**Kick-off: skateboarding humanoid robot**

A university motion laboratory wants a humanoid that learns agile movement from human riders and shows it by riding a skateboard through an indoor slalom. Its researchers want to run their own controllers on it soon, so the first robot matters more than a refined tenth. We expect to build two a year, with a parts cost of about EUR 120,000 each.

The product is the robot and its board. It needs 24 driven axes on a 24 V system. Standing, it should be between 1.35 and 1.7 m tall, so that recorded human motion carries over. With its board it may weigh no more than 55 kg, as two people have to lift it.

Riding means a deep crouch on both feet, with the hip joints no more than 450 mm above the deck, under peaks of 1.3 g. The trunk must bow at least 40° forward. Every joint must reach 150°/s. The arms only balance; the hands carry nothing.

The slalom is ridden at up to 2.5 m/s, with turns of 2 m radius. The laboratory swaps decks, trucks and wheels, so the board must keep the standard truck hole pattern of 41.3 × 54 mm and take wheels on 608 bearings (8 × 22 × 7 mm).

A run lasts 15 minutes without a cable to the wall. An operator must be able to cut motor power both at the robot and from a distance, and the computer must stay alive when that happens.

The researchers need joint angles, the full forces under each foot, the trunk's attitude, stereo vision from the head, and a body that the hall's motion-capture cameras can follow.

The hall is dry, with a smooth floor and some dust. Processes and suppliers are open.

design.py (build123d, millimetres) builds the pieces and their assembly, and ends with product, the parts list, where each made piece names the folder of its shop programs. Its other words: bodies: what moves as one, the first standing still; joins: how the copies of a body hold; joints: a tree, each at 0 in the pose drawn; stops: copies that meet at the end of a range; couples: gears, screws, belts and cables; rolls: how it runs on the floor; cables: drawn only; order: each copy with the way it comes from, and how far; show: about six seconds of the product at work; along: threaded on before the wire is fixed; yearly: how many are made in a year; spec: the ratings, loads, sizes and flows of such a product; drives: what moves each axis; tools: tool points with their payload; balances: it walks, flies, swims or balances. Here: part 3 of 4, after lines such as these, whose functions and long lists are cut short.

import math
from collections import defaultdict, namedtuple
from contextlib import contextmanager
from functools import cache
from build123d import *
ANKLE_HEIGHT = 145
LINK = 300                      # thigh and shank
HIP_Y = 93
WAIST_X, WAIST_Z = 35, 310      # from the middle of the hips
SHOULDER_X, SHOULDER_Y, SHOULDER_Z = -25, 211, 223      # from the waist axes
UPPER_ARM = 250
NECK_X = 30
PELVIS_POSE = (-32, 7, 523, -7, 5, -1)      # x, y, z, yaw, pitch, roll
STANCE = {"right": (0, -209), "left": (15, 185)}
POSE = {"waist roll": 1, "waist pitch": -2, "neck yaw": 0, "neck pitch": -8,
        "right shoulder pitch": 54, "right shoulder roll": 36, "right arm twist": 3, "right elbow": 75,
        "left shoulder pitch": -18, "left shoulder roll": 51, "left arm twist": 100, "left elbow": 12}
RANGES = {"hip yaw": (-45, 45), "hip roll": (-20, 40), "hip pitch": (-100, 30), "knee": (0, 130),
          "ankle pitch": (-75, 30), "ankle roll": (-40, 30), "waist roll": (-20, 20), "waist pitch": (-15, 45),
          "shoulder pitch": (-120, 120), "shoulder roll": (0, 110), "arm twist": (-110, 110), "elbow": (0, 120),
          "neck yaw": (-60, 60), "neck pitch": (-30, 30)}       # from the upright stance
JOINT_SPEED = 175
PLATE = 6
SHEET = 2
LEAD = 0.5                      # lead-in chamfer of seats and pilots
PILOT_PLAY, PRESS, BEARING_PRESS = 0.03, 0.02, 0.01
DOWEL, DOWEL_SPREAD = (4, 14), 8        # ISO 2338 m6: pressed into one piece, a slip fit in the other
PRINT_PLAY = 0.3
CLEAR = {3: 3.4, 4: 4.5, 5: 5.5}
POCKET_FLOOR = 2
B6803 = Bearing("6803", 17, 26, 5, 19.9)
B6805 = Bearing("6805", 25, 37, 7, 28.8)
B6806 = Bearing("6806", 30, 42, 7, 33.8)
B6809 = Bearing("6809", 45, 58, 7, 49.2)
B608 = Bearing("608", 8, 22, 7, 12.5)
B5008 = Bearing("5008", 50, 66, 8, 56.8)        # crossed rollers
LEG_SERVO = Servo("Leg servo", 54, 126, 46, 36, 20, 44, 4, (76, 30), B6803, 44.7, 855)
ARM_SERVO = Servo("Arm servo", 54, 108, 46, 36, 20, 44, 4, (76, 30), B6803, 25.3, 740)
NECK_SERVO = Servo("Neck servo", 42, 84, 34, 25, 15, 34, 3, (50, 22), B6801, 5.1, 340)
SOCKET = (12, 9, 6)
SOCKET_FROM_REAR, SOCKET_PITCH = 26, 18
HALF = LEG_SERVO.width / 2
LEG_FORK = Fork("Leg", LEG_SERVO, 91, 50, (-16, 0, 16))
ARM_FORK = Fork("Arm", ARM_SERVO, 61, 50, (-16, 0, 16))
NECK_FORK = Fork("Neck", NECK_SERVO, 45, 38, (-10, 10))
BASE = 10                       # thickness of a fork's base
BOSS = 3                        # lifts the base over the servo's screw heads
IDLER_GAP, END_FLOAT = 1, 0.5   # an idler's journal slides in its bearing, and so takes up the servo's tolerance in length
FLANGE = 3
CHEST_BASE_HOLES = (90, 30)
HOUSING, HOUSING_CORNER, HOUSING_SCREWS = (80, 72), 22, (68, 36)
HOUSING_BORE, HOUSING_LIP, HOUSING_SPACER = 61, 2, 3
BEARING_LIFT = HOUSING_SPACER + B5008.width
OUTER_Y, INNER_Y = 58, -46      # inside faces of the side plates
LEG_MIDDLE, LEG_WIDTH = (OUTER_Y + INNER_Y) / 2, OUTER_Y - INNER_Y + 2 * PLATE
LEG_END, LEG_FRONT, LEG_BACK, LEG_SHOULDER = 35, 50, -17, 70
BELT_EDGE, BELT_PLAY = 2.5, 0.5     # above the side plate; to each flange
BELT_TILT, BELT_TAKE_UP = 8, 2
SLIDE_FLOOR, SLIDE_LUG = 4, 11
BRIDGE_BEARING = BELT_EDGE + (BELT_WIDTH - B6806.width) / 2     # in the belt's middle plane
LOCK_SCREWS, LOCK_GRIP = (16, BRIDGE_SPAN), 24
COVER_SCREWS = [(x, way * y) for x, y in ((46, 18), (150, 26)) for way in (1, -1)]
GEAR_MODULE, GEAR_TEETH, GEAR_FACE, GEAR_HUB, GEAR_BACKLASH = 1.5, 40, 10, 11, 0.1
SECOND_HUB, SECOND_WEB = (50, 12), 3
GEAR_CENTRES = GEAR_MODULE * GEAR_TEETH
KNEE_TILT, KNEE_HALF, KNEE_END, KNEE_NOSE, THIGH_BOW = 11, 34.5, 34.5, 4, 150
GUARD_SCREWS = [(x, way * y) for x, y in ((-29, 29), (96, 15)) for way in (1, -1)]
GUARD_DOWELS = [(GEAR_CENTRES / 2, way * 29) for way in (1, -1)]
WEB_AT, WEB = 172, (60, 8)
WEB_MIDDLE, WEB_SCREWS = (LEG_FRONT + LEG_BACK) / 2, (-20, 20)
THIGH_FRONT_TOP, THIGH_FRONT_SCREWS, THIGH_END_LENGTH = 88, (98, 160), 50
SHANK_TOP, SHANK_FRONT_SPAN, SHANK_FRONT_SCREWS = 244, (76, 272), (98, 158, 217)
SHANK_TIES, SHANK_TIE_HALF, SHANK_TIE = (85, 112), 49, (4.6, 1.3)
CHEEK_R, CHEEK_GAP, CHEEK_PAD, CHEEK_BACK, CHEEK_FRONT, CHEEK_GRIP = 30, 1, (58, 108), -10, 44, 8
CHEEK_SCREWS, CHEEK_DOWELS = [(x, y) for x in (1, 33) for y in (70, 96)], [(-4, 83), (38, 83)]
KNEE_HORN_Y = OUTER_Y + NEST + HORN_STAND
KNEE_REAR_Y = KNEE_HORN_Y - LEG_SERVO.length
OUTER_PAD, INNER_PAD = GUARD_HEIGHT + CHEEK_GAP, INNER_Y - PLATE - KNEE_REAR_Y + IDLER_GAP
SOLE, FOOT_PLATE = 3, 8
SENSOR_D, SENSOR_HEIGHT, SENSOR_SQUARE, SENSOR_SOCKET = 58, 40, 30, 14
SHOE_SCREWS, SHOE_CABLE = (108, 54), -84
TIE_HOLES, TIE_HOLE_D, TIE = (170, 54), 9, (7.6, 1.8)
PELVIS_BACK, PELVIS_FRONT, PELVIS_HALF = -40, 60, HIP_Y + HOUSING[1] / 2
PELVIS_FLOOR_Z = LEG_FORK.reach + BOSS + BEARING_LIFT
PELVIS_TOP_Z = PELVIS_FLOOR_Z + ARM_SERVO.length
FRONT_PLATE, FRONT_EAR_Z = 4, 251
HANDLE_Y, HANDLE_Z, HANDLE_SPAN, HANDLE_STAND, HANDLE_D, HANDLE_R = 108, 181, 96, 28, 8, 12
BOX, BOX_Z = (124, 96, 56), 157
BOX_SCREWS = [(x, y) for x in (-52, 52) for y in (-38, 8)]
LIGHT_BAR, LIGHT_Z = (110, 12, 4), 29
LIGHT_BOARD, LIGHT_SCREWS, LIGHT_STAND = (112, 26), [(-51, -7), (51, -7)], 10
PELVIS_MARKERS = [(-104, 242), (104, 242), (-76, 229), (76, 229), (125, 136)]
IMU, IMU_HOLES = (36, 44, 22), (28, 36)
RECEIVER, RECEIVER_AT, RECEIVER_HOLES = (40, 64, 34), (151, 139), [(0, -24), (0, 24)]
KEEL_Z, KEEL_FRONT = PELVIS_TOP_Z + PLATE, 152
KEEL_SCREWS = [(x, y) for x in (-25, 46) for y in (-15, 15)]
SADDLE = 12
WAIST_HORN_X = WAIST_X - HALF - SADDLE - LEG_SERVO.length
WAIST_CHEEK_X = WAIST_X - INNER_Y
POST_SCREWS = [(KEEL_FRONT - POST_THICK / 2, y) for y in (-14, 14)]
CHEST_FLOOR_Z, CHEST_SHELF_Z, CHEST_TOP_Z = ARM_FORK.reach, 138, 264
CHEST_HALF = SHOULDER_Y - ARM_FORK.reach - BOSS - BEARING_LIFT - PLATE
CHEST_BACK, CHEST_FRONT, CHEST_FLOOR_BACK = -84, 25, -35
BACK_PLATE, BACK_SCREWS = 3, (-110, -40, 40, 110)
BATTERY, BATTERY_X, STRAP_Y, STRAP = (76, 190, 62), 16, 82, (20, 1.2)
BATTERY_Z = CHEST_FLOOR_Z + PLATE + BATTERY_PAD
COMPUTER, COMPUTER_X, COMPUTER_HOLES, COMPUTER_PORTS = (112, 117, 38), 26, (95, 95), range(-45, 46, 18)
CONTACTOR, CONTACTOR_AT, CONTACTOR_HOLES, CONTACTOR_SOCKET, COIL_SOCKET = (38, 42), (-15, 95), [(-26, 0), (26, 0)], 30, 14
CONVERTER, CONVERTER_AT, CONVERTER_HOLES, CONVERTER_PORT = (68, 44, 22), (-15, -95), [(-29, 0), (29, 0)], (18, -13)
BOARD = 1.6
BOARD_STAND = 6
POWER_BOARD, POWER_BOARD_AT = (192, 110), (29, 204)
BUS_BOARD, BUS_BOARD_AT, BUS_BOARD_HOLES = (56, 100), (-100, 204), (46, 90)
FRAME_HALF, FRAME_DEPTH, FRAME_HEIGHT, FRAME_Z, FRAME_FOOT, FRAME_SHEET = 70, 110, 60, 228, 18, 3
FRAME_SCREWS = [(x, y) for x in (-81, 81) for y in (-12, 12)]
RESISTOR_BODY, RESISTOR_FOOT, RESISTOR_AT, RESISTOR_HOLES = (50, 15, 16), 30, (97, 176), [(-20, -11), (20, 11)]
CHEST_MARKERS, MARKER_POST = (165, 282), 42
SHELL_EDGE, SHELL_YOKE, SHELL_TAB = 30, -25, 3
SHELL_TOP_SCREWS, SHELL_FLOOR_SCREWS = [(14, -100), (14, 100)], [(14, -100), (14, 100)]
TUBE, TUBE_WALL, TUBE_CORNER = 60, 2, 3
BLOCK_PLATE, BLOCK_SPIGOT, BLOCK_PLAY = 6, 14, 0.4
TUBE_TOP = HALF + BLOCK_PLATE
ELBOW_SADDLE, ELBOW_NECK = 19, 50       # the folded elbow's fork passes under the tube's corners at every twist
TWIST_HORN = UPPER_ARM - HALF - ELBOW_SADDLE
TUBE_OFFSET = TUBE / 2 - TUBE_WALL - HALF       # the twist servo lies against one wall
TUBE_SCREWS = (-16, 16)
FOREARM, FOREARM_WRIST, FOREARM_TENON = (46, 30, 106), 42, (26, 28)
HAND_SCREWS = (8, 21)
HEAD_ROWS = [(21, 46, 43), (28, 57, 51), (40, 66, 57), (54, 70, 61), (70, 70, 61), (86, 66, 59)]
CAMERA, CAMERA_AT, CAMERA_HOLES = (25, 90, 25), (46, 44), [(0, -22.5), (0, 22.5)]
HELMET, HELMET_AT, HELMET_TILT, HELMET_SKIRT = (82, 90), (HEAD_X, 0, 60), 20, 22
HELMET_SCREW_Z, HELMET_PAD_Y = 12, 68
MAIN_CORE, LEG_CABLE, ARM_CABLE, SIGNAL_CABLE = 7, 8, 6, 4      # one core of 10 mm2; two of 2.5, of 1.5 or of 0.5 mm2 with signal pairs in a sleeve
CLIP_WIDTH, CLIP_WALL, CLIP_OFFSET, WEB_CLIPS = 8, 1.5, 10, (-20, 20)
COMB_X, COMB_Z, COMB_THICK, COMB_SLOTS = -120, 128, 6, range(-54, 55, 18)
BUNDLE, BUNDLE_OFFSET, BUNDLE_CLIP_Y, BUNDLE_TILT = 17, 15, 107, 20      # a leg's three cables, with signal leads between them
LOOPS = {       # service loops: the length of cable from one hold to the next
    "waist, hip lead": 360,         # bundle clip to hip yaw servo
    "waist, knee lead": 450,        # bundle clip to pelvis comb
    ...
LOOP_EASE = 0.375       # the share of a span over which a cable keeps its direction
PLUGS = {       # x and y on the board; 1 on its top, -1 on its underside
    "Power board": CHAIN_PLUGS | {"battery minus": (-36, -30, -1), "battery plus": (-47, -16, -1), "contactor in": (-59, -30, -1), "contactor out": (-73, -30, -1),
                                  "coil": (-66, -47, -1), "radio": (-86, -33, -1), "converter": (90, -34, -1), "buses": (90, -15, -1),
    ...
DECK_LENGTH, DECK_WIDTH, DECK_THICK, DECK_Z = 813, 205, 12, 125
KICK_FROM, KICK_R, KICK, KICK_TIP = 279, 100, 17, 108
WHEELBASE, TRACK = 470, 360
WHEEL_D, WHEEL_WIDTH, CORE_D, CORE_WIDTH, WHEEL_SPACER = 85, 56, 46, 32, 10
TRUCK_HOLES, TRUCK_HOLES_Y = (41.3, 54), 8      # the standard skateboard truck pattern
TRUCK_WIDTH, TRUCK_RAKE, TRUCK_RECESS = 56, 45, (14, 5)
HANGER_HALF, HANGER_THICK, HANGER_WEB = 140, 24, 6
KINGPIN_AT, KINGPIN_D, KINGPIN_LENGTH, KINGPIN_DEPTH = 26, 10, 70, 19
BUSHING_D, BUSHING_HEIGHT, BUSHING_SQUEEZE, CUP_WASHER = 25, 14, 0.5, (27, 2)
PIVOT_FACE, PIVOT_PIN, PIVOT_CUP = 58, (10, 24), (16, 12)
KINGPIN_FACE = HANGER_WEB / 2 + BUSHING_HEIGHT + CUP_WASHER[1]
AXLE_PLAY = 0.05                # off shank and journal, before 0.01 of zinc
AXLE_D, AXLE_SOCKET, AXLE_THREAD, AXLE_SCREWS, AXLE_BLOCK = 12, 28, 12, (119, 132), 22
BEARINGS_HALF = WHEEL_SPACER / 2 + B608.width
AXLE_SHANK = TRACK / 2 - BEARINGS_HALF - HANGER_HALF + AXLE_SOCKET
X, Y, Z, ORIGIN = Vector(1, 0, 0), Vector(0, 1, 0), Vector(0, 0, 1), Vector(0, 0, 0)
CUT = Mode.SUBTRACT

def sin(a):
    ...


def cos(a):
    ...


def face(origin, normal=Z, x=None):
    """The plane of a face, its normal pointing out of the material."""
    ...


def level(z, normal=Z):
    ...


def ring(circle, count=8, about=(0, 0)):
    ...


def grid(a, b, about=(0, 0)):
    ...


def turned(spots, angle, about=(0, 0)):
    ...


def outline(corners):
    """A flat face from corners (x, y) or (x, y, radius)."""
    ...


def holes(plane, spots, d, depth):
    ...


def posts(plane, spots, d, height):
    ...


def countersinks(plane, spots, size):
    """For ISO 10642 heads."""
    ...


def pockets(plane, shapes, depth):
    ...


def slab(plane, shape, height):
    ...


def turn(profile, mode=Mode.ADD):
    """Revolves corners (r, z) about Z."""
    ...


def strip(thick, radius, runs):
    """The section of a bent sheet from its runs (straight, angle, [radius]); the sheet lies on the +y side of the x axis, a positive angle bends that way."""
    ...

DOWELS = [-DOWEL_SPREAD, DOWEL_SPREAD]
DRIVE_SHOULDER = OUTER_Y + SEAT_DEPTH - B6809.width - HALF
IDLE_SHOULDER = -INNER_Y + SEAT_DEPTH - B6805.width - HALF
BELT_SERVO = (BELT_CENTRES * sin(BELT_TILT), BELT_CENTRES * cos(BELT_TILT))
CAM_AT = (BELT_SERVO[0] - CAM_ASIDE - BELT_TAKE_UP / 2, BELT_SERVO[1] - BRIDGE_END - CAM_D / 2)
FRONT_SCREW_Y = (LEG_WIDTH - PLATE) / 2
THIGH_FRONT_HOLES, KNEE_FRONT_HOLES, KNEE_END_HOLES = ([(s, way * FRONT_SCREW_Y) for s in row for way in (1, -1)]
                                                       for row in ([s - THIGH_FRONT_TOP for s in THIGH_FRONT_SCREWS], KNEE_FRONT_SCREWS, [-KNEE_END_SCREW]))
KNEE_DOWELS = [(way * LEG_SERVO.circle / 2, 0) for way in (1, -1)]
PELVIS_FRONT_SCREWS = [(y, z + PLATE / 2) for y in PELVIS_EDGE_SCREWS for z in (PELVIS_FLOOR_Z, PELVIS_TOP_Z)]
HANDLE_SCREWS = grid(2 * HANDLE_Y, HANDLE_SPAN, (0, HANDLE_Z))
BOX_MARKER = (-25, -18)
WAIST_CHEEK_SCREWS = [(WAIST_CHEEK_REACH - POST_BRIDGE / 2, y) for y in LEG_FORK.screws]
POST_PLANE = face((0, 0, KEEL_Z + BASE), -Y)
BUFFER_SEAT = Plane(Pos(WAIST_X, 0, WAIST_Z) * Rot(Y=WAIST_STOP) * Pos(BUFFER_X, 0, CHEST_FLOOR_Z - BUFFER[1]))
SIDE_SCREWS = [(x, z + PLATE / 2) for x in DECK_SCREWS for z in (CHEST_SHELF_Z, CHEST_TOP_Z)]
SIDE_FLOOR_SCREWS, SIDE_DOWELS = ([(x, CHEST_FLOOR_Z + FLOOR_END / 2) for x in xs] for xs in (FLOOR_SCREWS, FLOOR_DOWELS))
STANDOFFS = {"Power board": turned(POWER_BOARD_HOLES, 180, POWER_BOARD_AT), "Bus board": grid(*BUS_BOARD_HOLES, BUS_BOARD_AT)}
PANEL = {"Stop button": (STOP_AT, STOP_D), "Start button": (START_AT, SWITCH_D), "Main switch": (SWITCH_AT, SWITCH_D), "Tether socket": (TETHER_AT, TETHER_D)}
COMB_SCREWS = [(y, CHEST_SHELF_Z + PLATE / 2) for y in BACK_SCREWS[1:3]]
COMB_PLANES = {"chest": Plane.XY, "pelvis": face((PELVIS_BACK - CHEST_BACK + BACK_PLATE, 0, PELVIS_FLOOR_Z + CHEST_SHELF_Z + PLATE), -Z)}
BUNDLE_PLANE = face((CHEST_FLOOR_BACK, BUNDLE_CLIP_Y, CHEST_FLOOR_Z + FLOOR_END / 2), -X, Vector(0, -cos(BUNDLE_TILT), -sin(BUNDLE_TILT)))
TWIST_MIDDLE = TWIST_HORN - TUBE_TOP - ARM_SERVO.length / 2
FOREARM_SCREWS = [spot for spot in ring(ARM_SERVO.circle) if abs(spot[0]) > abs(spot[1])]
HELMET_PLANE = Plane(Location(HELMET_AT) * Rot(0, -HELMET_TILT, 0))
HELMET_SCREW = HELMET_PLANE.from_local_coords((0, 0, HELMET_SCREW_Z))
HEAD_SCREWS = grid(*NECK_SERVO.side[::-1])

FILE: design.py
def make_helmet():
    """z = 0 is the rim over the brow; the skirt at the back reaches below it."""
    radius, height = HELMET
    with BuildPart() as helmet:
        with BuildSketch(Plane.XZ):
            with BuildLine():
                for wall in (0, 2.5):
                    r, h = radius - wall, height - wall
                    Spline((0, h), (0.5 * r, 0.88 * h), (0.87 * r, 0.52 * h), (r, 0), (r + 1.5, -0.5 * HELMET_SKIRT), (r + 7, -HELMET_SKIRT), tangents=((1, 0), (0.6, -1)))
                Line((0, height), (0, h))
                Line((radius + 7, -HELMET_SKIRT), (r + 7, -HELMET_SKIRT))
            make_face()
        revolve(axis=Axis.Z)
        brow = outline([(-8, -HELMET_SKIRT - 4), (22, 0, 20), (radius + 10, 0), (radius + 10, -HELMET_SKIRT - 4)])
        extrude(Plane.XZ * brow, amount=radius + 10, both=True, mode=CUT)
        for way in (1, -1):
            pad = face((0, way * HELMET_PAD_Y, HELMET_SCREW_Z), Y * way)
            posts(pad, [(0, 0)], 11, radius - HELMET_PAD_Y - 2.5)
            holes(pad.offset(20), [(0, 0)], 6.5, 20 - FLANGE)
            holes(pad.offset(FLANGE), [(0, 0)], 3.2, FLANGE)
    return helmet.part

# ================================================================ skateboard
TRUCK_BOLTS = [(x, way * (WHEELBASE / 2 + y)) for way in (-1, 1) for x, y in grid(*TRUCK_HOLES, (0, TRUCK_HOLES_Y))]
DECK_TIES = turned([(way * TIE_HOLES[0] / 2, way * TIE_HOLES[1] / 2) for way in (1, -1)], 0, STANCE["right"])


def deck_plan():
    with BuildSketch(mode=Mode.PRIVATE) as plan:
        SlotOverall(DECK_LENGTH, DECK_WIDTH, rotation=90)
    return plan.face()


def make_deck():
    """z = 0 is the underside; the concave of the deck is left flat."""
    with BuildPart() as deck:
        for way in (1, -1):
            extrude(face(ORIGIN, X * way, Y * way) * strip(DECK_THICK, KICK_R, [(KICK_FROM, KICK), (KICK_TIP, 0)]), amount=DECK_WIDTH, both=True)
        extrude(deck_plan(), amount=KICK_TIP, dir=Z, mode=Mode.INTERSECT)
        holes(level(DECK_THICK), TRUCK_BOLTS, CLEAR[5], DECK_THICK)
        countersinks(level(DECK_THICK), TRUCK_BOLTS, 5)
        holes(level(DECK_THICK), DECK_TIES, TIE_HOLE_D, DECK_THICK)
    return deck.part


TRUCK_TOP = DECK_Z - DECK_THICK - WHEEL_D / 2
PIVOT_WAY, KINGPIN_WAY = Vector(0, cos(TRUCK_RAKE), sin(TRUCK_RAKE)), Vector(0, sin(TRUCK_RAKE), -cos(TRUCK_RAKE))
KINGPIN_SEAT = face(PIVOT_WAY * KINGPIN_AT - KINGPIN_WAY * KINGPIN_FACE, KINGPIN_WAY)
PIVOT_SEAT = face(PIVOT_WAY * PIVOT_FACE, -PIVOT_WAY)
STEER = math.degrees(math.acos(HANGER_THICK / 2 / math.hypot(TRUCK_WIDTH / 2, KINGPIN_FACE)) - math.atan2(TRUCK_WIDTH / 2, KINGPIN_FACE))


def make_truck_base():
    """About the axle: y points to the deck's end."""
    raked = lambda along, out, *radius: (*tuple(PIVOT_WAY * along + KINGPIN_WAY * out)[1:], *radius)
    heel, toe = raked(6, -KINGPIN_FACE - 26), raked(PIVOT_FACE + 18, 17)
    with BuildPart() as base:
        slab(Plane.YZ.offset(-TRUCK_WIDTH / 2), outline([(heel[0], TRUCK_TOP), (*heel, 8), raked(6, -KINGPIN_FACE, 3), raked(PIVOT_FACE, -KINGPIN_FACE, 6.5),
                                                         raked(PIVOT_FACE, 17, 4), (*toe, 8), (toe[0], TRUCK_TOP)]), TRUCK_WIDTH)
        holes(level(TRUCK_TOP), grid(*TRUCK_HOLES, (0, TRUCK_HOLES_Y)), 5, 11)
        holes(KINGPIN_SEAT, [(0, 0)], KINGPIN_D, KINGPIN_DEPTH + 4)
        holes(PIVOT_SEAT, [(0, 0)], *PIVOT_CUP)
        holes(face((0, toe[0], (toe[1] + TRUCK_TOP) / 2), Y), [(0, 0)], *TRUCK_RECESS)
    return base.part


def make_hanger():
    """x is the axle, y points to the pivot, z along the kingpin."""
    half, nose = HANGER_THICK / 2, PIVOT_FACE - 2
    right = [(12, nose, 4), (26, 36, 20), (88, 14, 7), (96, AXLE_BLOCK, 4), (HANGER_HALF, AXLE_BLOCK, 3), (HANGER_HALF, -16, 3)]
    with BuildPart() as hanger:
        slab(level(-half), outline(right + [(-x, y, r) for x, y, r in reversed(right)]), HANGER_THICK)
        holes(level(half), [(0, KINGPIN_AT)], KINGPIN_D + 3, HANGER_THICK)
        for way in (1, -1):
            side = level(way * half, Z * way)
            holes(side, [(0, way * KINGPIN_AT)], BUSHING_D + 2, half - HANGER_WEB / 2)
            pockets(side, [outline([(i * x, way * y, 4) for x, y in ((32, -10), (104, -10), (104, 8), (84, 8), (32, 27))]) for i in (1, -1)], half - POCKET_FLOOR)
            holes(face((way * HANGER_HALF, 0, 0), X * way), [(0, 0)], AXLE_D, AXLE_SOCKET)
            holes(face((0, AXLE_BLOCK, 0), Y), [(way * x, 0) for x in AXLE_SCREWS], 5, AXLE_BLOCK)
        holes(face((0, nose, 0), Y), [(0, 0)], PIVOT_PIN[0] - PRESS, PIVOT_PIN[1] - PIVOT_CUP[1])
    return hanger.part


AXLE_JOURNAL = AXLE_SHANK + 2 * BEARINGS_HALF
SHANK_R, JOURNAL_R = (AXLE_D - AXLE_PLAY) / 2, (B608.bore - AXLE_PLAY) / 2
AXLE_PROFILE = [(0, 0), (SHANK_R - LEAD, 0), (SHANK_R, LEAD), (SHANK_R, AXLE_SHANK), (JOURNAL_R, AXLE_SHANK),
                (JOURNAL_R, AXLE_JOURNAL + AXLE_THREAD - 1), (JOURNAL_R - 1, AXLE_JOURNAL + AXLE_THREAD), (0, AXLE_JOURNAL + AXLE_THREAD)]


def make_axle():
    """The journal takes two 608 bearings and ends in a thread M8."""
    with BuildPart() as axle:
        turn(AXLE_PROFILE)
    return axle.part


# ================================================================ links, joints and order of assembly
places, bodies = defaultdict(list), defaultdict(list, pelvis=[])
joints, joins, couples, drives, stops, links = [], [], [], [], [], {}
orders = [[]]
SIDES = {"left": 1, "right": -1}
HORN_SCREW, LONG_HORN_SCREW, CASE_SCREW, SMALL_SCREW = "Cap screw M3x12", "Cap screw M3x20", "Button screw M4x12", "Button screw M3x8"
SUNK_SCREW = "Countersunk screw M4x10"


class Link:
    """A frame on a body. Sizes are given for the left side; on the right they are mirrored."""

    def __init__(self, body, frame, side=1):
        self.body, self.frame, self.side = body, frame, side

    def sided(self, v):
        return Vector(v) if self.side > 0 else Vector(Vector(v).X, -Vector(v).Y, Vector(v).Z)

    def point(self, p=ORIGIN):
        return (self.frame * Pos(self.sided(p))).position

    def way(self, v):
        return self.point(v) - self.point()

    def at(self, p=ORIGIN, side=None):
        return Link(self.body, self.frame * Pos(self.sided(p)), side or self.side)

    def hinge(self, name, body, at, axis, angle=0, kind=None):
        spin = self.sided(axis) * self.side
        child = links[body] = Link(body, self.at(at).frame * Location(ORIGIN, spin, angle), self.side)
        joint = {"name": name, "type": "hinge", "on": self.body, "moves": body, "at": self.point(at), "axis": self.way(axis) * self.side}
        if kind:
            joint["range"] = [round(limit - angle, 1) for limit in RANGES[kind]]
        joints.append(joint)
        return child

    def add(self, piece, plane):
        places[piece].append(self.frame * Plane(self.sided(plane.origin), x_dir=self.sided(plane.x_dir), z_dir=self.sided(plane.z_dir)).location)
        bodies[self.body].append(name := f"{piece}-{len(places[piece])}")
        return name

    def step(self, names, way, travel=60):
        orders[-1].append({"put": names, "from": self.way(way), "travel": travel})

    def put(self, piece, plane, way=None, travel=60):
        self.step([name := self.add(piece, plane)], way or plane.z_dir, travel)
        return name

    def handed(self, piece, plane, way=None):
        return self.put(("Left " if self.side > 0 else "Right ") + piece, plane, way)

    def screws(self, piece, plane, spots, below=False, travel=26):
        """Heads on plane, or under it."""
        normal = -plane.z_dir if below else plane.z_dir
        names = [self.add(piece, face(plane.from_local_coords((*spot, 0)), normal, plane.x_dir)) for spot in spots]
        self.step(names, normal, travel)
        return names

    def clip(self, piece, plane, screw):
        self.put(piece, plane)
        self.screws(screw, plane.offset(FLANGE), [(0, 0)])

    def tie(self, piece, plane, *round_what):
        orders[-1].append({"put": [name := self.add(piece, plane)], "in_place": "tied"})
        joins.extend([name, other, "tie"] for other in round_what)

    @contextmanager
    def group(self, name, way, travel=80):
        """What is built aside, and then comes from way."""
        orders.append([])
        yield
        steps = orders.pop()
        orders[-1].append({"group": name, "steps": steps})
        self.step(["@" + name], way, travel)


LEG_JOINTS = ("hip yaw", "hip roll", "hip pitch", "knee", "ankle pitch", "ankle roll")


def pelvis_frame(x, y, z, yaw, pitch, roll):
    return Pos(x, y, z) * Rot(Z=yaw) * Rot(Y=pitch) * Rot(X=roll)


def leg_angles(pelvis, hand):
    """The six angles at which that foot stands flat at its place on the deck; pelvis is seen from the skateboard."""
    side, atan = SIDES[hand], lambda a, b: math.degrees(math.atan2(a, b))
    hip = pelvis * Pos(0, side * HIP_Y, 0)
    reach = hip.position - Vector(*STANCE[hand], DECK_Z + ANKLE_HEIGHT)
    knee = 2 * math.degrees(math.acos(reach.length / 2 / LINK))
    roll, pitch = atan(reach.Y, reach.Z), -knee / 2 - atan(reach.X, math.hypot(reach.Y, reach.Z))
    thigh = Plane(hip.inverse() * Rot(X=-roll) * Rot(Y=-pitch - knee))
    angles = (side * atan(-thigh.y_dir.X, thigh.y_dir.Y), side * math.degrees(math.asin(thigh.y_dir.Z)), atan(-thigh.x_dir.Z, thigh.z_dir.Z), knee, pitch, side * roll)
    return {f"{hand} {joint}": angle for joint, angle in zip(LEG_JOINTS, angles)}


PELVIS = pelvis_frame(*PELVIS_POSE)
ANGLES = leg_angles(PELVIS, "left") | leg_angles(PELVIS, "right") | POSE
servos = {}


def driven(link, hand, kind, body, at, axis):
    name = f"{hand} {kind}".strip()
    return link.hinge(name, body, at, axis, ANGLES[name], kind)


def fit_servo(joint, servo, link, plane, turning, turning_plane, way=None):
    """A servo with its case on link and its output on turning."""
    pair = [link.add(f"{servo.name} case", plane), turning.add(f"{servo.name} output", turning_plane)]
    link.step(pair, way or -plane.z_dir, servo.length + 20)
    if joint in servos:     # the knee's second servo adds its 44.7 N m through the 1:1 gears; both are listed as one drive
        drives[-1].update(rated=2 * servo.torque, peak=2 * servo.torque)
    else:
        drives.append({"joint": joint, "by": pair, "rated": servo.torque, "peak": servo.torque, "speed": JOINT_SPEED, "brake": False})
    servos[joint + " second" * (joint in servos)] = (link, plane, servo)
    return pair[0]


def fit_bearing(bearing, plane, inner_link, outer_link, way):
    """Both links have their origin on the bearing's axis; returns the inner and the outer ring."""
    rings = [inner_link.add(f"Bearing {bearing.size} inner ring", plane), outer_link.add(f"Bearing {bearing.size} outer ring", plane)]
    outer_link.step(rings, way, 30)
    return rings


def forked_servo(joint, fork, servo, link, fork_link, horn, sockets, base):
    """A servo in the middle of a fork; returns the later step that adds its idler bearing, both cheeks and the idler flange."""
    half = servo.length / 2
    case = fit_servo(joint, servo, link, face(horn * half, horn, sockets), fork_link, face(horn * half, horn, base))
    return lambda: fit_cheeks(fork, servo, case, link, fork_link, horn, base)


def horn_spots(servo):
    return ring(servo.circle)[::1 if servo is LEG_SERVO else 2]


def fit_cheeks(fork, servo, case, link, fork_link, horn, base):
    half = servo.length / 2
    joins.append([fit_bearing(servo.idler, face(horn * -half, horn, base), fork_link, link, -horn)[1], case, "press"])
    drive_side, idler_side = face(horn * half, horn, base), face(horn * -(half + IDLER_GAP), -horn, base)
    fork_link.put(f"{fork.name} drive cheek", drive_side)
    fork_link.screws(HORN_SCREW, drive_side.offset(PLATE), horn_spots(servo))
    with fork_link.group(f"idler at {case}", -horn, 30):
        fork_link.put(f"{fork.name} idler cheek", idler_side)
        fork_link.put("Neck flange" if servo is NECK_SERVO else "Bright idler flange" if "hip" in link.body else "Idler flange", idler_side.offset(PLATE))
        fork_link.screws(SMALL_SCREW, idler_side.offset(PLATE + FLANGE), horn_spots(servo))


def base_plane(fork, horn, base):
    return face(base * (fork.reach + BOSS), -base, -horn)


def fit_base(fork, link, horn, base, spots):
    plane = base_plane(fork, horn, base)
    link.put(f"{fork.name} fork base", plane)
    link.screws(LONG_HORN_SCREW, plane.offset(BOSS + BASE), spots)


def fit_base_in_bearing(piece, fork, link, plate, fork_link, horn, base):
    """A fork's base with its crossed-roller bearing, on the plate that carries its servo. Both links have their origin on the axis."""
    plane = base_plane(fork, horn, base)
    inward = -plane.z_dir
    with link.group(f"{fork_link.body} base", plane.z_dir):
        fork_link.put(piece, plane)
        link.put("Bearing housing", plate.offset(HOUSING_SPACER), inward)
        fit_bearing(B5008, plate.offset(HOUSING_SPACER), fork_link, link, inward)
        link.put("Housing spacer", plate, inward)
        fork_link.put("Clamp disc", plane.offset(-BEARING_LIFT), inward)
    fork_link.screws("Cap screw M3x30", plane.offset(BOSS + BASE), ring(ARM_SERVO.circle), travel=36)
    link.screws("Button screw M4x16", plate.offset(-PLATE), grid(*HOUSING_SCREWS), below=True)


def fit_dowels(link, plane, spots, tight_in):
    """Driven in until their ends lie in plane."""
    joins.extend([pin, tight_in, "press"] for pin in link.screws("Dowel", plane.offset(-DOWEL[1]), spots))


def close_fork(fork, servo, link, horn, base):
    if fork is not NECK_FORK:
        carrier = next(copy for copy in bodies[link.body] if "fork base" in copy)
        fit_dowels(link, face(horn * (servo.length / 2 + PLATE), horn, base), [(fork.reach - BASE / 2, y) for y in DOWELS], carrier)
    screw = "Cap screw M3x12" if servo is NECK_SERVO else "Bright screw M4x12"
    for way, far in ((horn, 0), (-horn, IDLER_GAP)):
        link.screws(screw, face(way * (servo.length / 2 + far + PLATE), way, base), [(fork.reach - BASE / 2, y) for y in fork.screws])


def case_screws(link, plane, servo):
    """Through a plate into the end of a case; their heads lie on plane."""
    link.screws(CASE_SCREW, plane, grid(servo.square, servo.square))


def fit_trunnion(piece, bearing, shoulder, link, carrier, plane):
    trunnion = link.put(piece, plane)
    link.screws(CASE_SCREW, plane.offset(PLATE), grid(*LEG_SERVO.side))
    inner, outer = fit_bearing(bearing, plane.offset(shoulder), link, carrier, plane.z_dir)
    joins.append([inner, trunnion, "press"])
    return outer


OUTER, INNER = face((0, OUTER_Y, 0), Y), face((0, INNER_Y - PLATE, 0), Y)


def leg_link(hand, part, end, link, cross, fork, way, more=None):
    """A thigh (way 1) or shank (way -1) about its hip or ankle: plates, cross, web and the belt stage of the pitch axis."""
    outside, spot = OUTER.offset(PLATE), (BELT_SERVO[0], way * BELT_SERVO[1])
    web_screws = [(WEB_MIDDLE + x, way * WEB_AT) for x in WEB_SCREWS]
    outer_plate = link.handed(f"{part} outer plate", OUTER)
    axis = link.at(outside.from_local_coords((*spot, 0)))
    wheel = axis.hinge(f"{hand} {end} pulley", f"{hand} {end} pulley", ORIGIN, Y)
    deck, horn, slide = face(ORIGIN, Y), face(Y * -SLIDE_FLOOR, Y), face(Y * -PLATE, -Y)
    with link.group(f"{hand} {end} pitch servo", -Y):
        fit_servo(f"{hand} {end} pitch", LEG_SERVO, axis, horn, wheel, horn)
        axis.put("Servo slide", slide, Y)
        axis.screws(SUNK_SCREW, slide, grid(LEG_SERVO.square, LEG_SERVO.square), below=True)
    with link.group(f"{hand} {end} cross", -Y):
        cheeks = forked_servo(f"{hand} {end} roll", LEG_FORK, LEG_SERVO, cross, fork, -X, Z, Z * way)
        big = fit_trunnion("Drive trunnion", B6809, DRIVE_SHOULDER, cross, link, face((0, HALF, 0), Y))
        small = fit_trunnion("Idle trunnion", B6805, IDLE_SHOULDER, cross, link, face((0, -HALF, 0), -Y))
        cheeks()
    web = Vector(WEB_MIDDLE, LEG_MIDDLE, -way * WEB_AT)
    link.put("Leg web", face(web), -Y)
    link.screws(CASE_SCREW, outside, web_screws)
    for y in WEB_CLIPS if way > 0 else WEB_CLIPS[1:]:
        link.clip("Cable clip 8", face(web + Vector(-WEB[0] / 2, y, 0), -X, -Y), SMALL_SCREW)
    if more:
        more()
    inner_plate = link.handed(f"{part} inner plate", INNER, -Y)
    link.screws(CASE_SCREW, INNER, web_screws, below=True)
    joins.extend([[big, outer_plate, "press"], [small, inner_plate, "press"]])
    run = face(outside.origin, Y, Vector(sin(BELT_TILT), 0, -way * cos(BELT_TILT)))
    driven_pulley = cross.put("Pulley", outside)
    cross.screws(HORN_SCREW, outside.offset(PLATE), horn_spots(LEG_SERVO), travel=36)
    belt = link.put("Toothed belt", run.offset(BELT_EDGE))
    drive_pulley = wheel.put("Drive pulley", horn)
    wheel.screws(HORN_SCREW, horn.offset(PLATE), horn_spots(LEG_SERVO), travel=36)
    couples.append({"follows": f"{hand} {end} pulley", "drive": f"{hand} {end} pitch", "between": [drive_pulley, driven_pulley], "belt": belt})
    link.screws("Cam screw", outside, [(CAM_AT[0], way * CAM_AT[1])])
    with link.group(f"{hand} {end} bridge", Y):
        bridge = axis.put("Pulley bridge", deck)
        joins.append([fit_bearing(B6806, deck.offset(BRIDGE_BEARING), axis, wheel, -Y)[0], bridge, "press"])
    axis.screws("Cap screw M4x40", deck.offset(LOCK_GRIP), grid(*LOCK_SCREWS), travel=50)      # drawn up once the cam screw has tightened the belt
    link.put("Belt cover", run)
    link.screws(SMALL_SCREW, run.offset(FLANGE), COVER_SCREWS, travel=40)


def build_foot(foot):
    ground = level(-ANKLE_HEIGHT)
    top = ground.offset(SOLE + FOOT_PLATE)
    plate = foot.put("Foot plate", ground.offset(SOLE))
    foot.put("Force sensor", top)
    foot.screws("Countersunk screw M4x14", ground.offset(SOLE), grid(SENSOR_SQUARE, SENSOR_SQUARE), below=True)
    joins.append([foot.put("Sole", ground, -Z), plate, "glue"])
    shoe = foot.put("Shoe", top)
    foot.screws(SMALL_SCREW, top.offset(FLANGE), grid(*SHOE_SCREWS), travel=45)
    fit_base(LEG_FORK, foot, -X, -Z, horn_spots(LEG_SERVO))
    return shoe


def leg_links(pelvis, hand):
    fork = driven(pelvis.at(side=SIDES[hand]), hand, "hip yaw", f"{hand} hip fork", (0, HIP_Y, 0), Z)
    hip = driven(fork, hand, "hip roll", f"{hand} hip cross", ORIGIN, X)
    thigh = driven(hip, hand, "hip pitch", f"{hand} thigh", ORIGIN, Y)
    shank = driven(thigh, hand, "knee", f"{hand} shank", (0, 0, -LINK), Y)
    ankle = driven(shank, hand, "ankle pitch", f"{hand} ankle cross", (0, 0, -LINK), Y)
    foot = driven(ankle, hand, "ankle roll", f"{hand} foot", ORIGIN, X)
    return fork, hip, thigh, shank, ankle, foot


def build_leg(hand, fork, hip, thigh, shank, ankle, foot):
    knee, low = thigh.at((0, 0, -LINK)), shank.at((0, 0, -LINK))
    upward, forward = Z.rotate(Axis.Y, KNEE_TILT), X.rotate(Axis.Y, KNEE_TILT)
    mesh = 2 * KNEE_TILT + 180 / GEAR_TEETH - ANGLES[f"{hand} knee"]
    second = knee.hinge(f"{hand} knee gear", f"{hand} knee gear", upward * GEAR_CENTRES, Y, mesh)
    horn, outside = face((0, KNEE_HORN_Y, 0), Y), OUTER.offset(PLATE)

    def knee_servos():
        with thigh.group(f"{hand} knee servo", -Y, 140):
            case = fit_servo(f"{hand} knee", LEG_SERVO, knee, face(horn.origin, Y, forward), shank, horn)
            joins.append([fit_bearing(B6803, face((0, KNEE_REAR_Y, 0), Y), shank, knee, -Y)[1], case, "press"])
        fit_servo(f"{hand} knee", LEG_SERVO, knee, face(horn.origin + upward * GEAR_CENTRES, Y, forward), second, horn)
        for along in (0, GEAR_CENTRES):
            knee.screws("Countersunk screw M4x12", face(outside.origin + upward * along, Y, forward), grid(LEG_SERVO.square, LEG_SERVO.square))

    with fork.group(f"{hand} leg", -Z, 120):
        leg_link(hand, "thigh", "hip", thigh, hip, fork, 1, knee_servos)
        front = face((LEG_FRONT, LEG_MIDDLE, -THIGH_FRONT_TOP), X, -Z)
        thigh.put("Thigh front", front, (forward - upward).normalized())
        thigh.screws("Button screw M3x6", front.offset(SHEET), THIGH_FRONT_HOLES)
        knee.screws("Button screw M3x6", face(forward * (KNEE_HALF + SHEET) + Y * LEG_MIDDLE, forward, -upward), KNEE_FRONT_HOLES)
        knee.screws("Button screw M3x6", face(upward * -(KNEE_END + SHEET) + Y * LEG_MIDDLE, -upward, -forward), KNEE_END_HOLES)
        gears = [second.put("Second knee gear", horn), shank.put("Knee gear", horn)]
        second.screws(SMALL_SCREW, horn.offset(SECOND_WEB), horn_spots(LEG_SERVO))
        couples.append({"follows": f"{hand} knee gear", "drive": f"{hand} knee", "ratio": -1, "between": gears})
        seam = face(outside.origin, Y, upward)
        with knee.group(f"{hand} gear guard", Y):       # packed with lithium grease EP 2
            guard = knee.put("Gear guard", seam)
            joins.append([fit_bearing(B6809, horn.offset(GEAR_HUB), shank, knee, -Y)[1], guard, "press"])
            joins.append([fit_bearing(B6806, horn.offset(SECOND_HUB[1] - B6806.width), knee.at(upward * GEAR_CENTRES), second, -Y)[0], guard, "press"])
            fit_dowels(knee, face(OUTER.origin, -Y, upward), GUARD_DOWELS, guard)
        knee.screws(CASE_SCREW, seam.offset(PLATE), GUARD_SCREWS, travel=30)
        with shank.group(f"{hand} knee idler", -Y):
            inner_cheek = INNER.offset(-INNER_PAD - PLATE)
            fit_dowels(shank, INNER.offset(PLATE), CHEEK_DOWELS, shank.handed("knee inner cheek", inner_cheek))
            shank.put("Idler flange", face(inner_cheek.origin, -Y))
            shank.screws(SMALL_SCREW, inner_cheek.offset(-FLANGE), horn_spots(LEG_SERVO), below=True)
        with shank.group(f"{hand} shank", Y, 190):
            leg_link(hand, "shank", "ankle", low, ankle, foot, -1)
        shank.screws("Button screw M5x14", INNER.offset(-CHEEK_GRIP), CHEEK_SCREWS, below=True)
        outer_cheek = outside.offset(OUTER_PAD)
        with shank.group(f"{hand} knee outer cheek", Y):
            driven_cheek = shank.handed("knee outer cheek", outer_cheek)
            fit_dowels(shank, face(OUTER.origin, -Y), [(x, -y) for x, y in CHEEK_DOWELS], driven_cheek)
            fit_dowels(shank, face(horn.offset(GEAR_HUB - PLATE).origin, -Y), KNEE_DOWELS, driven_cheek)
        shank.put("Knee flange", outer_cheek.offset(PLATE))
        shank.screws("Cap screw M3x35", outer_cheek.offset(PLATE + FLANGE), horn_spots(LEG_SERVO), travel=40)
        shank.screws("Button screw M5x14", outside.offset(CHEEK_GRIP), CHEEK_SCREWS, travel=40)
        plate = low.put("Shank front", face((LEG_FRONT + SHEET / 2, 0, 0), Y, Z), X)
        low.screws("Button screw M3x6", face((LEG_FRONT + SHEET, LEG_MIDDLE, 0), X), [(way * FRONT_SCREW_Y, s) for s in SHANK_FRONT_SCREWS for way in (1, -1)])
        for s in SHANK_TIES * (hand == "right"):
            low.tie("Shank tie", face((LEG_FRONT + SHEET, LEG_MIDDLE, s), X), plate)
        with foot.group(f"{hand} foot and fork", -Z):
            shoe = build_foot(foot)
        close_fork(LEG_FORK, LEG_SERVO, foot, -X, -Z)
    close_fork(LEG_FORK, LEG_SERVO, fork, -X, Z)
    return shoe


PELVIS_FACE = face((PELVIS_FRONT, 0, 0), X)
BOX_PLANE = face((PELVIS_FRONT + FRONT_PLATE, 0, BOX_Z), X)
RECEIVER_PLANE = face((PELVIS_FRONT, *RECEIVER_AT), -X, -Y)
LIGHT_PLANE = face((PELVIS_FRONT + FRONT_PLATE + BOX[2] - LIGHT_STAND - BOARD, 0, BOX_Z + LIGHT_Z), X)


def build_pelvis(pelvis, forks):
    floor, top = level(PELVIS_FLOOR_Z), level(PELVIS_TOP_Z)
    pelvis.put("Pelvis floor", floor)
    pelvis.put("Inertial unit", floor.offset(PLATE))
    pelvis.screws(HORN_SCREW, floor, grid(*IMU_HOLES), below=True)
    for hand, fork in forks.items():
        hip, horn = pelvis.at(side=SIDES[hand]).at((0, HIP_Y, 0)), level(PELVIS_FLOOR_Z, -Z)
        fit_servo(f"{hand} hip yaw", ARM_SERVO, hip, horn, fork, horn)
        case_screws(hip, horn, ARM_SERVO)
        fit_base_in_bearing("Hip fork base", LEG_FORK, hip, horn, fork, -X, Z)
    pelvis.put("Pelvis top", top)
    pelvis.screws(CASE_SCREW, top.offset(PLATE), [spot for way in (1, -1) for spot in grid(ARM_SERVO.square, ARM_SERVO.square, (0, way * HIP_Y))])
    with pelvis.group("pelvis front", X):
        pelvis.put("Pelvis front", PELVIS_FACE)
        for way in (1, -1):
            pelvis.put("Handle", face((PELVIS_FRONT + FRONT_PLATE, way * HANDLE_Y, HANDLE_Z), X, Z))
        pelvis.screws(CASE_SCREW, PELVIS_FACE, HANDLE_SCREWS, below=True)
        pelvis.put("Radio stop receiver", RECEIVER_PLANE)
        pelvis.screws(SMALL_SCREW, PELVIS_FACE.offset(FRONT_PLATE), turned(RECEIVER_HOLES, 0, RECEIVER_AT))
    pelvis.screws(CASE_SCREW, PELVIS_FACE.offset(FRONT_PLATE), PELVIS_FRONT_SCREWS)
    pelvis.put("Waist keel", level(KEEL_Z))
    pelvis.screws("Button screw M5x16", level(KEEL_Z + BASE), KEEL_SCREWS)
    pelvis.put("Cable comb", COMB_PLANES["pelvis"], -X)
    pelvis.screws(SMALL_SCREW, face((PELVIS_BACK - FLANGE, 0, PELVIS_FLOOR_Z + PLATE / 2), -X), [(y, 0) for y, _ in COMB_SCREWS])


def build_light_box(pelvis):
    with pelvis.group("light box", X):
        box = pelvis.put("Pelvis box", BOX_PLANE)
        pelvis.put("Light board", LIGHT_PLANE, -X, 70)
        pelvis.screws("Tapping screw", LIGHT_PLANE, LIGHT_SCREWS, below=True, travel=60)
        joins.append([pelvis.put("Light bar", face(BOX_PLANE.from_local_coords((0, LIGHT_Z, BOX[2] - 1.5)), X)), box, "glue"])
        joins.append([pelvis.put("Insert", face(BOX_PLANE.from_local_coords((*BOX_MARKER, BOX[2])), X)), box, "press"])      # melted in
    pelvis.screws(SMALL_SCREW, BOX_PLANE.offset(4), BOX_SCREWS, travel=70)
    pelvis.screws("Marker", BOX_PLANE.offset(BOX[2]), [BOX_MARKER])
    pelvis.screws("Marker", PELVIS_FACE.offset(FRONT_PLATE), PELVIS_MARKERS)
    pelvis.screws("Marker", face((0, -HIP_Y - HALF, PELVIS_FLOOR_Z + ARM_SERVO.length / 2), -Y), [(ARM_SERVO.side[1] / 2, ARM_SERVO.side[0] / 2)])


def build_waist(pelvis, cross, chest):
    centre, horn = pelvis.at((WAIST_X, 0, WAIST_Z)), Vector(WAIST_HORN_X - WAIST_X, 0, 0)
    rear, saddle_plane = face(horn, -X, -Z), face((-HALF, 0, 0), -X)
    with centre.group("waist", -X):
        fit_servo("waist roll", LEG_SERVO, cross, face(horn, -X, Z), centre, rear)
        cross.put("Waist saddle", saddle_plane, X)
        cross.screws(CASE_SCREW, saddle_plane.offset(SADDLE - PLATE), grid(LEG_SERVO.square, LEG_SERVO.square), below=True)
        case = fit_servo("waist pitch", LEG_SERVO, cross, face(Y * LEG_SERVO.length / 2, Y, Z), chest, face(Y * LEG_SERVO.length / 2, Y, Z), X)
        cross.screws(CASE_SCREW, saddle_plane.offset(PLATE), grid(*LEG_SERVO.side))
        ring_outside = fit_trunnion("Idle trunnion", B6805, IDLE_SHOULDER, cross, centre, face((HALF, 0, 0), X))
        fit_cheeks(ARM_FORK, LEG_SERVO, case, cross, chest, Y, Z)
        centre.put("Leg drive cheek", rear)
        centre.screws(HORN_SCREW, rear.offset(PLATE), horn_spots(LEG_SERVO))
    fit_dowels(centre, rear.offset(PLATE), [(LEG_FORK.reach - BASE / 2, y) for y in DOWELS], "Waist keel-1")
    centre.screws("Bright screw M4x12", rear.offset(PLATE), [(LEG_FORK.reach - BASE / 2, y) for y in LEG_FORK.screws])
    with pelvis.group("waist post", X):
        pelvis.put("Waist post", POST_PLANE)
        pelvis.put("Buffer", BUFFER_SEAT)
        front = face((WAIST_CHEEK_X, 0, WAIST_Z), X, -Z)
        joins.append([ring_outside, pelvis.put("Waist cheek", front, -X), "press"])
        pelvis.screws(CASE_SCREW, front, WAIST_CHEEK_SCREWS, below=True)
    pelvis.screws("Button screw M5x16", level(KEEL_Z), POST_SCREWS, below=True)


BACK_PLANE = face((CHEST_BACK - BACK_PLATE, 0, 0), X)
FRAME_PLANE = face((CHEST_BACK - BACK_PLATE, 0, FRAME_Z), -X)
RESISTOR_PLANE = face((CHEST_BACK - BACK_PLATE, *RESISTOR_AT), -X)
BOARD_PLANES = {"Power board": face((CHEST_BACK + BOARD_STAND + BOARD, *POWER_BOARD_AT), -X, -Y), "Bus board": face((CHEST_BACK + BOARD_STAND, *BUS_BOARD_AT), X)}

def build_chest(chest, shoulders, neck):
    floor, shelf, top = level(CHEST_FLOOR_Z), level(CHEST_SHELF_Z), level(CHEST_TOP_Z)

    def side_wall(hand):
        side, output = chest.at(side=SIDES[hand]), base_plane(ARM_FORK, -X, -Y).offset(-BEARING_LIFT)
        axis, horn = side.at((SHOULDER_X, SHOULDER_Y, SHOULDER_Z)), face(output.origin, Y, Z)
        with side.group(f"{hand} chest side", Y, 130):
            side.put("Chest side", face((0, CHEST_HALF + PLATE / 2, 0)), Y)
            fit_servo(f"{hand} shoulder pitch", ARM_SERVO, axis, horn, shoulders[hand], output)
            case_screws(axis, horn, ARM_SERVO)
            fit_base_in_bearing("Shoulder fork base", ARM_FORK, axis, horn, shoulders[hand], -X, -Y)

    with chest.group("chest", Z):
        plate = chest.put("Chest floor", floor)
        chest.put("Chest fork base", base_plane(ARM_FORK, Y, Z))
        chest.screws("Button screw M5x16", floor.offset(-BASE), grid(*CHEST_BASE_HOLES[::-1]), below=True)
        joins.append([chest.put("Battery pad", face((BATTERY_X, 0, CHEST_FLOOR_Z + PLATE))), plate, "glue"])
        battery = chest.put("Battery", face((BATTERY_X, 0, BATTERY_Z)))
        for way in (1, -1):
            chest.tie("Battery strap", face((BATTERY_X, way * STRAP_Y, BATTERY_Z)), battery, plate)
        side_wall("left")
        with chest.group("shelf", X, 170):
            chest.put("Chest shelf", shelf)
            chest.put("Computer", face((COMPUTER_X, 0, CHEST_SHELF_Z + PLATE)))
            chest.put("Converter", face((*CONVERTER_AT, CHEST_SHELF_Z + PLATE)))
            chest.screws(HORN_SCREW, shelf, grid(*COMPUTER_HOLES, (COMPUTER_X, 0)) + turned(CONVERTER_HOLES, 0, CONVERTER_AT), below=True)
            contactor = face((*CONTACTOR_AT, CHEST_SHELF_Z + PLATE))
            chest.put("Contactor", contactor)
            chest.screws(CASE_SCREW, contactor.offset(6), CONTACTOR_HOLES, travel=60)
        side_wall("right")
        with chest.group("chest top", Z, 100):
            chest.put("Chest top", top)
            horn = face((NECK_X, 0, CHEST_TOP_Z + PLATE))
            fit_servo("neck yaw", NECK_SERVO, chest, horn, neck, base_plane(NECK_FORK, Y, -Z))
            chest.screws("Button screw M3x12", horn, grid(NECK_SERVO.square, NECK_SERVO.square))
        for hand in SIDES:
            side, wall = chest.at(side=SIDES[hand]), face((0, CHEST_HALF + PLATE, 0), -Y)
            fit_dowels(side, face(wall.origin, Y), [(x, -z) for x, z in SIDE_DOWELS], plate)
            side.screws("Button screw M5x16", wall, SIDE_FLOOR_SCREWS, below=True)
            side.screws(CASE_SCREW, wall, SIDE_SCREWS, below=True)
        with chest.group("chest back", -X):
            chest.put("Chest back", BACK_PLANE)
            for board, plane in BOARD_PLANES.items():
                chest.screws("Standoff", BACK_PLANE.offset(BACK_PLATE), STANDOFFS[board])
                chest.put(board, plane, X)
                chest.screws("Button screw M3x6", BACK_PLANE.offset(BACK_PLATE + BOARD_STAND + BOARD), STANDOFFS[board])
            chest.put("Brake resistor", RESISTOR_PLANE)
            chest.screws("Button screw M3x6", RESISTOR_PLANE.offset(FLANGE), RESISTOR_HOLES)
            with chest.group("back frame", -X):
                chest.put("Back frame", FRAME_PLANE)
                for piece, (x, _) in PANEL.items():
                    panel = face(FRAME_PLANE.from_local_coords((x, 0, FRAME_DEPTH)), -X)
                    chest.put(piece, panel)
                    chest.put(piece + " nut", face(panel.offset(-FRAME_SHEET).origin, X), travel=35)
            chest.screws("Button screw M3x6", FRAME_PLANE.offset(FRAME_SHEET), FRAME_SCREWS)
        chest.screws(SMALL_SCREW, BACK_PLANE, [(y, CHEST_TOP_Z + PLATE / 2) for y in BACK_SCREWS], below=True)
        chest.put("Cable comb", COMB_PLANES["chest"], -X)
        chest.screws("Button screw M3x12", BACK_PLANE.offset(-FLANGE), COMB_SCREWS, below=True)
        for y in (BACK_SCREWS[0], BACK_SCREWS[-1]):
            chest.clip("Cable clip 6", face((CHEST_BACK - BACK_PLATE, y, CHEST_SHELF_Z + PLATE / 2), -X, Z), "Button screw M3x12")
    close_fork(ARM_FORK, LEG_SERVO, chest, Y, Z)


def close_chest(chest):
    for side in SIDES.values():
        chest.at(side=side).clip("Cable clip 17", BUNDLE_PLANE, SMALL_SCREW)
    chest.put("Chest shell", Plane.XY, X, 120)
    chest.screws(SMALL_SCREW, level(CHEST_TOP_Z + PLATE + SHELL_TAB), SHELL_TOP_SCREWS)
    chest.screws(SMALL_SCREW, level(CHEST_FLOOR_Z - SHELL_TAB), SHELL_FLOOR_SCREWS, below=True)
    chest.screws("Long marker", face((CHEST_FRONT, 0, 0), X), [(way * (CHEST_HALF + PLATE / 2), z) for z in CHEST_MARKERS for way in (1, -1)])


def build_arm(hand, shoulder):
    upper = driven(shoulder, hand, "shoulder roll", f"{hand} upper arm", ORIGIN, X)
    elbow = driven(upper, hand, "arm twist", f"{hand} elbow block", (-TUBE_OFFSET, 0, -UPPER_ARM), Z)
    fore = driven(elbow, hand, "elbow", f"{hand} forearm", ORIGIN, -Y)
    block, tube, saddle_plane = level(-HALF, -Z), face((0, 0, -TUBE_TOP), -Z, -X), face((0, 0, HALF), Z, Y)
    with shoulder.group(f"{hand} arm", Y):
        cheeks = forked_servo(f"{hand} shoulder roll", ARM_FORK, ARM_SERVO, upper, shoulder, -X, Y, -Y)
        upper.put("Shoulder block", block)
        upper.screws(CASE_SCREW, block.offset(BLOCK_PLATE), grid(*ARM_SERVO.side))
        cheeks()
        upper.put("Upper arm", tube)
        for way in (1, -1):
            upper.screws("Button screw M4x8", face((0, way * TUBE / 2, -TUBE_TOP - BLOCK_SPIGOT / 2), Y * way), [(x, 0) for x in TUBE_SCREWS])
        fit_servo(f"{hand} arm twist", ARM_SERVO, upper, face((-TUBE_OFFSET, 0, -TWIST_HORN), -Z, Y), elbow, face((0, 0, HALF + ELBOW_SADDLE), -Z, Y), -Z)
        upper.screws("Button screw M4x8", face((-TUBE / 2, 0, -TUBE_TOP - TWIST_MIDDLE), -X, Z), grid(*ARM_SERVO.side))
        elbow.put("Elbow saddle", saddle_plane, -Z)
        elbow.screws(HORN_SCREW, saddle_plane.offset(ELBOW_SADDLE - PLATE), horn_spots(ARM_SERVO), below=True)
        half = ARM_SERVO.length / 2
        case = fit_servo(f"{hand} elbow", ARM_SERVO, elbow, face(Y * -half, -Y, X), fore, face(Y * -half, -Y, -Z), -Z)
        elbow.screws(CASE_SCREW, saddle_plane.offset(PLATE), grid(*ARM_SERVO.side))
        fit_cheeks(ARM_FORK, ARM_SERVO, case, elbow, fore, -Y, -Z)
        with fore.group(f"{hand} forearm", -Z):
            root = Vector(0, 0, -ARM_FORK.reach - BOSS)
            fore.put("Forearm", face(root, -Y, -Z))
            fit_base(ARM_FORK, fore, -Y, -Z, turned(FOREARM_SCREWS, 90))
            wrist = root - Z * FOREARM[2]
            fore.handed("hand", face(wrist, -Z))
            fore.screws(SMALL_SCREW, face(wrist + Y * (FOREARM[1] / 2 + PRINT_PLAY + FLANGE), Y, -Z), [(s, 0) for s in HAND_SCREWS])
        close_fork(ARM_FORK, ARM_SERVO, fore, -Y, -Z)
    close_fork(ARM_FORK, ARM_SERVO, shoulder, -X, -Y)


def build_head(neck):
    head = driven(neck, "", "neck pitch", "head", ORIGIN, Y)
    fit_base(NECK_FORK, neck, Y, -Z, horn_spots(NECK_SERVO))
    with neck.group("head", Z):
        cheeks = forked_servo("neck pitch", NECK_FORK, NECK_SERVO, head, neck, Y, X, -Z)
        cheeks()
        head.put("Head", Plane.XY)
        head.screws(SMALL_SCREW, level(HEAD_ROWS[0][0] + FLANGE), HEAD_SCREWS)
        camera = face((CAMERA_AT[0], 0, CAMERA_AT[1]))
        head.put("Stereo camera", camera, travel=70)
        head.screws(SMALL_SCREW, camera.offset(-FLANGE), CAMERA_HOLES, below=True)
        head.put("Helmet", HELMET_PLANE, travel=80)
        for way in (1, -1):
            head.screws("Tapping screw", face(HELMET_SCREW + Y * way * (HELMET_PAD_Y + FLANGE), Y * way), [(0, 0)])
    close_fork(NECK_FORK, NECK_SERVO, neck, Y, -Z)


def build_truck(end, way, wheels):
    truck = Link("right foot", Pos(0, way * WHEELBASE / 2, WHEEL_D / 2) * Rot(Z=90 - 90 * way))
    hanger = truck.hinge(f"{end} steering", f"{end} hanger", ORIGIN, PIVOT_WAY)
    steering, flat = joints[-1], face(ORIGIN, -KINGPIN_WAY)
    base = truck.put("Truck base", Plane.XY, -Z)
    truck.screws("Countersunk screw M5x20", level(TRUCK_TOP + DECK_THICK), grid(*TRUCK_HOLES, (0, TRUCK_HOLES_Y)))
    joins.append([truck.put("Pivot cup", PIVOT_SEAT), base, "press"])
    with hanger.group(f"{end} hanger", -PIVOT_WAY):
        beam = hanger.put("Hanger", flat)
        joins.append([hanger.put("Pivot pin", face(PIVOT_WAY * (PIVOT_FACE + PIVOT_CUP[1] - 2 - PIVOT_PIN[1]), PIVOT_WAY)), beam, "press"])
        bushing = truck.put("Bushing", KINGPIN_SEAT.offset(CUP_WASHER[1]), -KINGPIN_WAY)
        truck.put("Cup washer", KINGPIN_SEAT, -KINGPIN_WAY)
    truck.put("Kingpin", KINGPIN_SEAT.offset(KINGPIN_LENGTH - KINGPIN_DEPTH), travel=75)
    truck.put("Bushing", KINGPIN_SEAT.offset(KINGPIN_FACE + HANGER_WEB / 2 - BUSHING_SQUEEZE), travel=35)
    truck.put("Cup washer", KINGPIN_SEAT.offset(2 * KINGPIN_FACE - CUP_WASHER[1]), travel=25)
    truck.put("Kingpin nut", KINGPIN_SEAT.offset(2 * KINGPIN_FACE), travel=25)
    steering.update(range=[-STEER, STEER], holds_by=[bushing, beam])
    stops.extend({"joint": steering["name"], "at": at, "between": [beam, base]} for at in steering["range"])
    for edge, out in (("toe", X * way), ("heel", X * -way)):
        hanger.put("Axle", face(out * (HANGER_HALF - AXLE_SOCKET), out))
        hanger.screws("Axle screw", face(PIVOT_WAY * (SHANK_R + 20), PIVOT_WAY), [(out.X * x, 0) for x in AXLE_SCREWS])
        wheel = hanger.hinge(f"{end} {edge} wheel", f"{end} {edge} wheel", out * TRACK / 2, X)
        hub, middle = hanger.at(out * TRACK / 2), face(ORIGIN, out)
        with wheel.group(wheel.body, out):
            tyre, core = wheel.add("Tyre", middle), wheel.add("Wheel core", middle)
            wheel.step([tyre, core], out)
            joins.append([fit_bearing(B608, middle.offset(-BEARINGS_HALF), hub, wheel, -out)[1], core, "press"])
            hub.put("Wheel spacer", middle.offset(-WHEEL_SPACER / 2))
            joins.append([fit_bearing(B608, middle.offset(WHEEL_SPACER / 2), hub, wheel, out)[1], core, "press"])
        hub.put("Speed washer", middle.offset(BEARINGS_HALF))
        hub.put("Axle nut", middle.offset(BEARINGS_HALF + 1))
        wheels.append([wheel.body, tyre])


def build_robot():
    """Lays out every copy; returns the wheels."""
    pelvis = links["pelvis"] = Link("pelvis", PELVIS)
    legs = {hand: leg_links(pelvis, hand) for hand in ("right", "left")}
    cross = driven(pelvis, "", "waist roll", "waist cross", (WAIST_X, 0, WAIST_Z), X)
    chest = driven(cross, "", "waist pitch", "chest", ORIGIN, Y)
    shoulders = {hand: driven(chest.at(side=side), hand, "shoulder pitch", f"{hand} shoulder fork", (SHOULDER_X, SHOULDER_Y, SHOULDER_Z), Y) for hand, side in SIDES.items()}
    neck = driven(chest, "", "neck yaw", "neck fork", (NECK_X, 0, CHEST_TOP_Z + PLATE + BOSS + NECK_FORK.reach), Z)
    build_pelvis(pelvis, {hand: leg[0] for hand, leg in legs.items()})
    build_waist(pelvis, cross, chest)
    build_light_box(pelvis)
    shoes = {hand: build_leg(hand, *leg) for hand, leg in legs.items()}
    build_chest(chest, shoulders, neck)
    for hand, shoulder in shoulders.items():
        build_arm(hand, shoulder)
    build_head(neck)
    close_chest(chest)
    # the deck is tied to the right foot and moves with it; the left foot only stands on it, which no joint says
    board, wheels = Link("right foot", Pos(0, 0, 0)), []
    with board.group("skateboard", -Z):
        deck = board.put("Deck", level(DECK_Z - DECK_THICK))
        build_truck("rear", -1, wheels)
        build_truck("front", 1, wheels)
    for way in (1, -1):
        board.tie("Foot tie", face((STANCE["right"][0], STANCE["right"][1] + way * TIE_HOLES[1] / 2, DECK_Z), Z, X * way), shoes["right"], deck)
    return wheels


WHEELS = build_robot()


# ================================================================ cables
def socket(joint, side, toward):
    """The floor of a servo's socket in that side of its case, and the way out of it."""
    link, plane, servo = servos[joint]
    out, across = (axis * math.copysign(1, axis.dot(way)) for axis, way in ((plane.x_dir, side), (plane.y_dir, toward)))
    return link, plane.origin + plane.z_dir * (SOCKET_FROM_REAR - servo.length) + out * (servo.width / 2 - SOCKET[2]) + across * SOCKET_PITCH / 2, out


def plug(board, name):
    x, y, side = PLUGS[board][name]
    link, plane = (links["pelvis"], LIGHT_PLANE) if board == "Light board" else (links["chest"], BOARD_PLANES[board])
    return link, plane.from_local_coords((x, y, BOARD * (side > 0))), plane.z_dir * side


Spot = namedtuple("Spot", "body at way")
Loop = namedtuple("Loop", "length spots")


def spot_on(link, at, way=None):
    return Spot(link.body, link.point(at), None if way is None else link.way(way))


def loop(name, *points):
    """A service loop. Only its two ends are held: its points lie in free air, and move as the joint turns."""
    return Loop(LOOPS[name], [spot_on(*point) for point in points])


def smoothed(spots):
    """Where nothing holds a cable, it takes its direction from the spots before and after."""
    through = lambda a, b, c: ((b.at - a.at).normalized() + (c.at - b.at).normalized()).normalized()
    return [spots[0], *[b._replace(way=through(a, b, c)) if b.way is None else b for a, b, c in zip(spots, spots[1:], spots[2:])], spots[-1]]


def span_length(a, b):
    ease = (b.at - a.at).length * LOOP_EASE
    return Edge.make_bezier(a.at, a.at + a.way * ease, b.at - b.way * ease, b.at).length


def hung(first, slack, last):
    """A loop's spots, spread until it has its length between the holds first and last."""
    middle, spots = (first.at + last.at) / 2, slack.spots
    for _ in range(4):
        run = smoothed([first, *spots, last])
        spread = slack.length / sum(map(span_length, run, run[1:]))
        spots = [spot._replace(at=middle + (spot.at - middle) * spread) for spot in spots]
    return spots


def lead(d, *route, finish="black rubber"):
    """From one socket to another over points (link, place), holds (link, place, way) in a clip or comb, and a loop wherever it crosses a joint."""
    *route, (link, at, out) = route
    route = [part if isinstance(part, Loop) else spot_on(*part) for part in (*route, (link, at, -out))]
    spots = []
    for k, part in enumerate(route):
        spots += hung(route[k - 1], part, route[k + 1]) if isinstance(part, Loop) else [part]
    return {"d": d, "finish": finish, "through": [list(spot) for spot in smoothed(spots)]}


def sided(name, hand):
    return links[name].at(side=SIDES[hand])


def in_comb(link, slot):
    return link, COMB_PLANES[link.body].from_local_coords((COMB_X, COMB_SLOTS[slot], COMB_Z + COMB_THICK / 2)), -Z


def in_bundle(chest, d, angle):
    """A cable's place round the bore of the bundle's clip."""
    r = (BUNDLE - d) / 2
    return chest, BUNDLE_PLANE.from_local_coords((BUNDLE_OFFSET - r * sin(angle), 0, BUNDLE / 2 + CLIP_WALL - r * cos(angle))), -BUNDLE_PLANE.y_dir


def in_web_clip(link, clip, z):
    return link, (WEB_MIDDLE - WEB[0] / 2 - CLIP_WALL - LEG_CABLE / 2, LEG_MIDDLE + WEB_CLIPS[clip] - CLIP_OFFSET, z), -Z
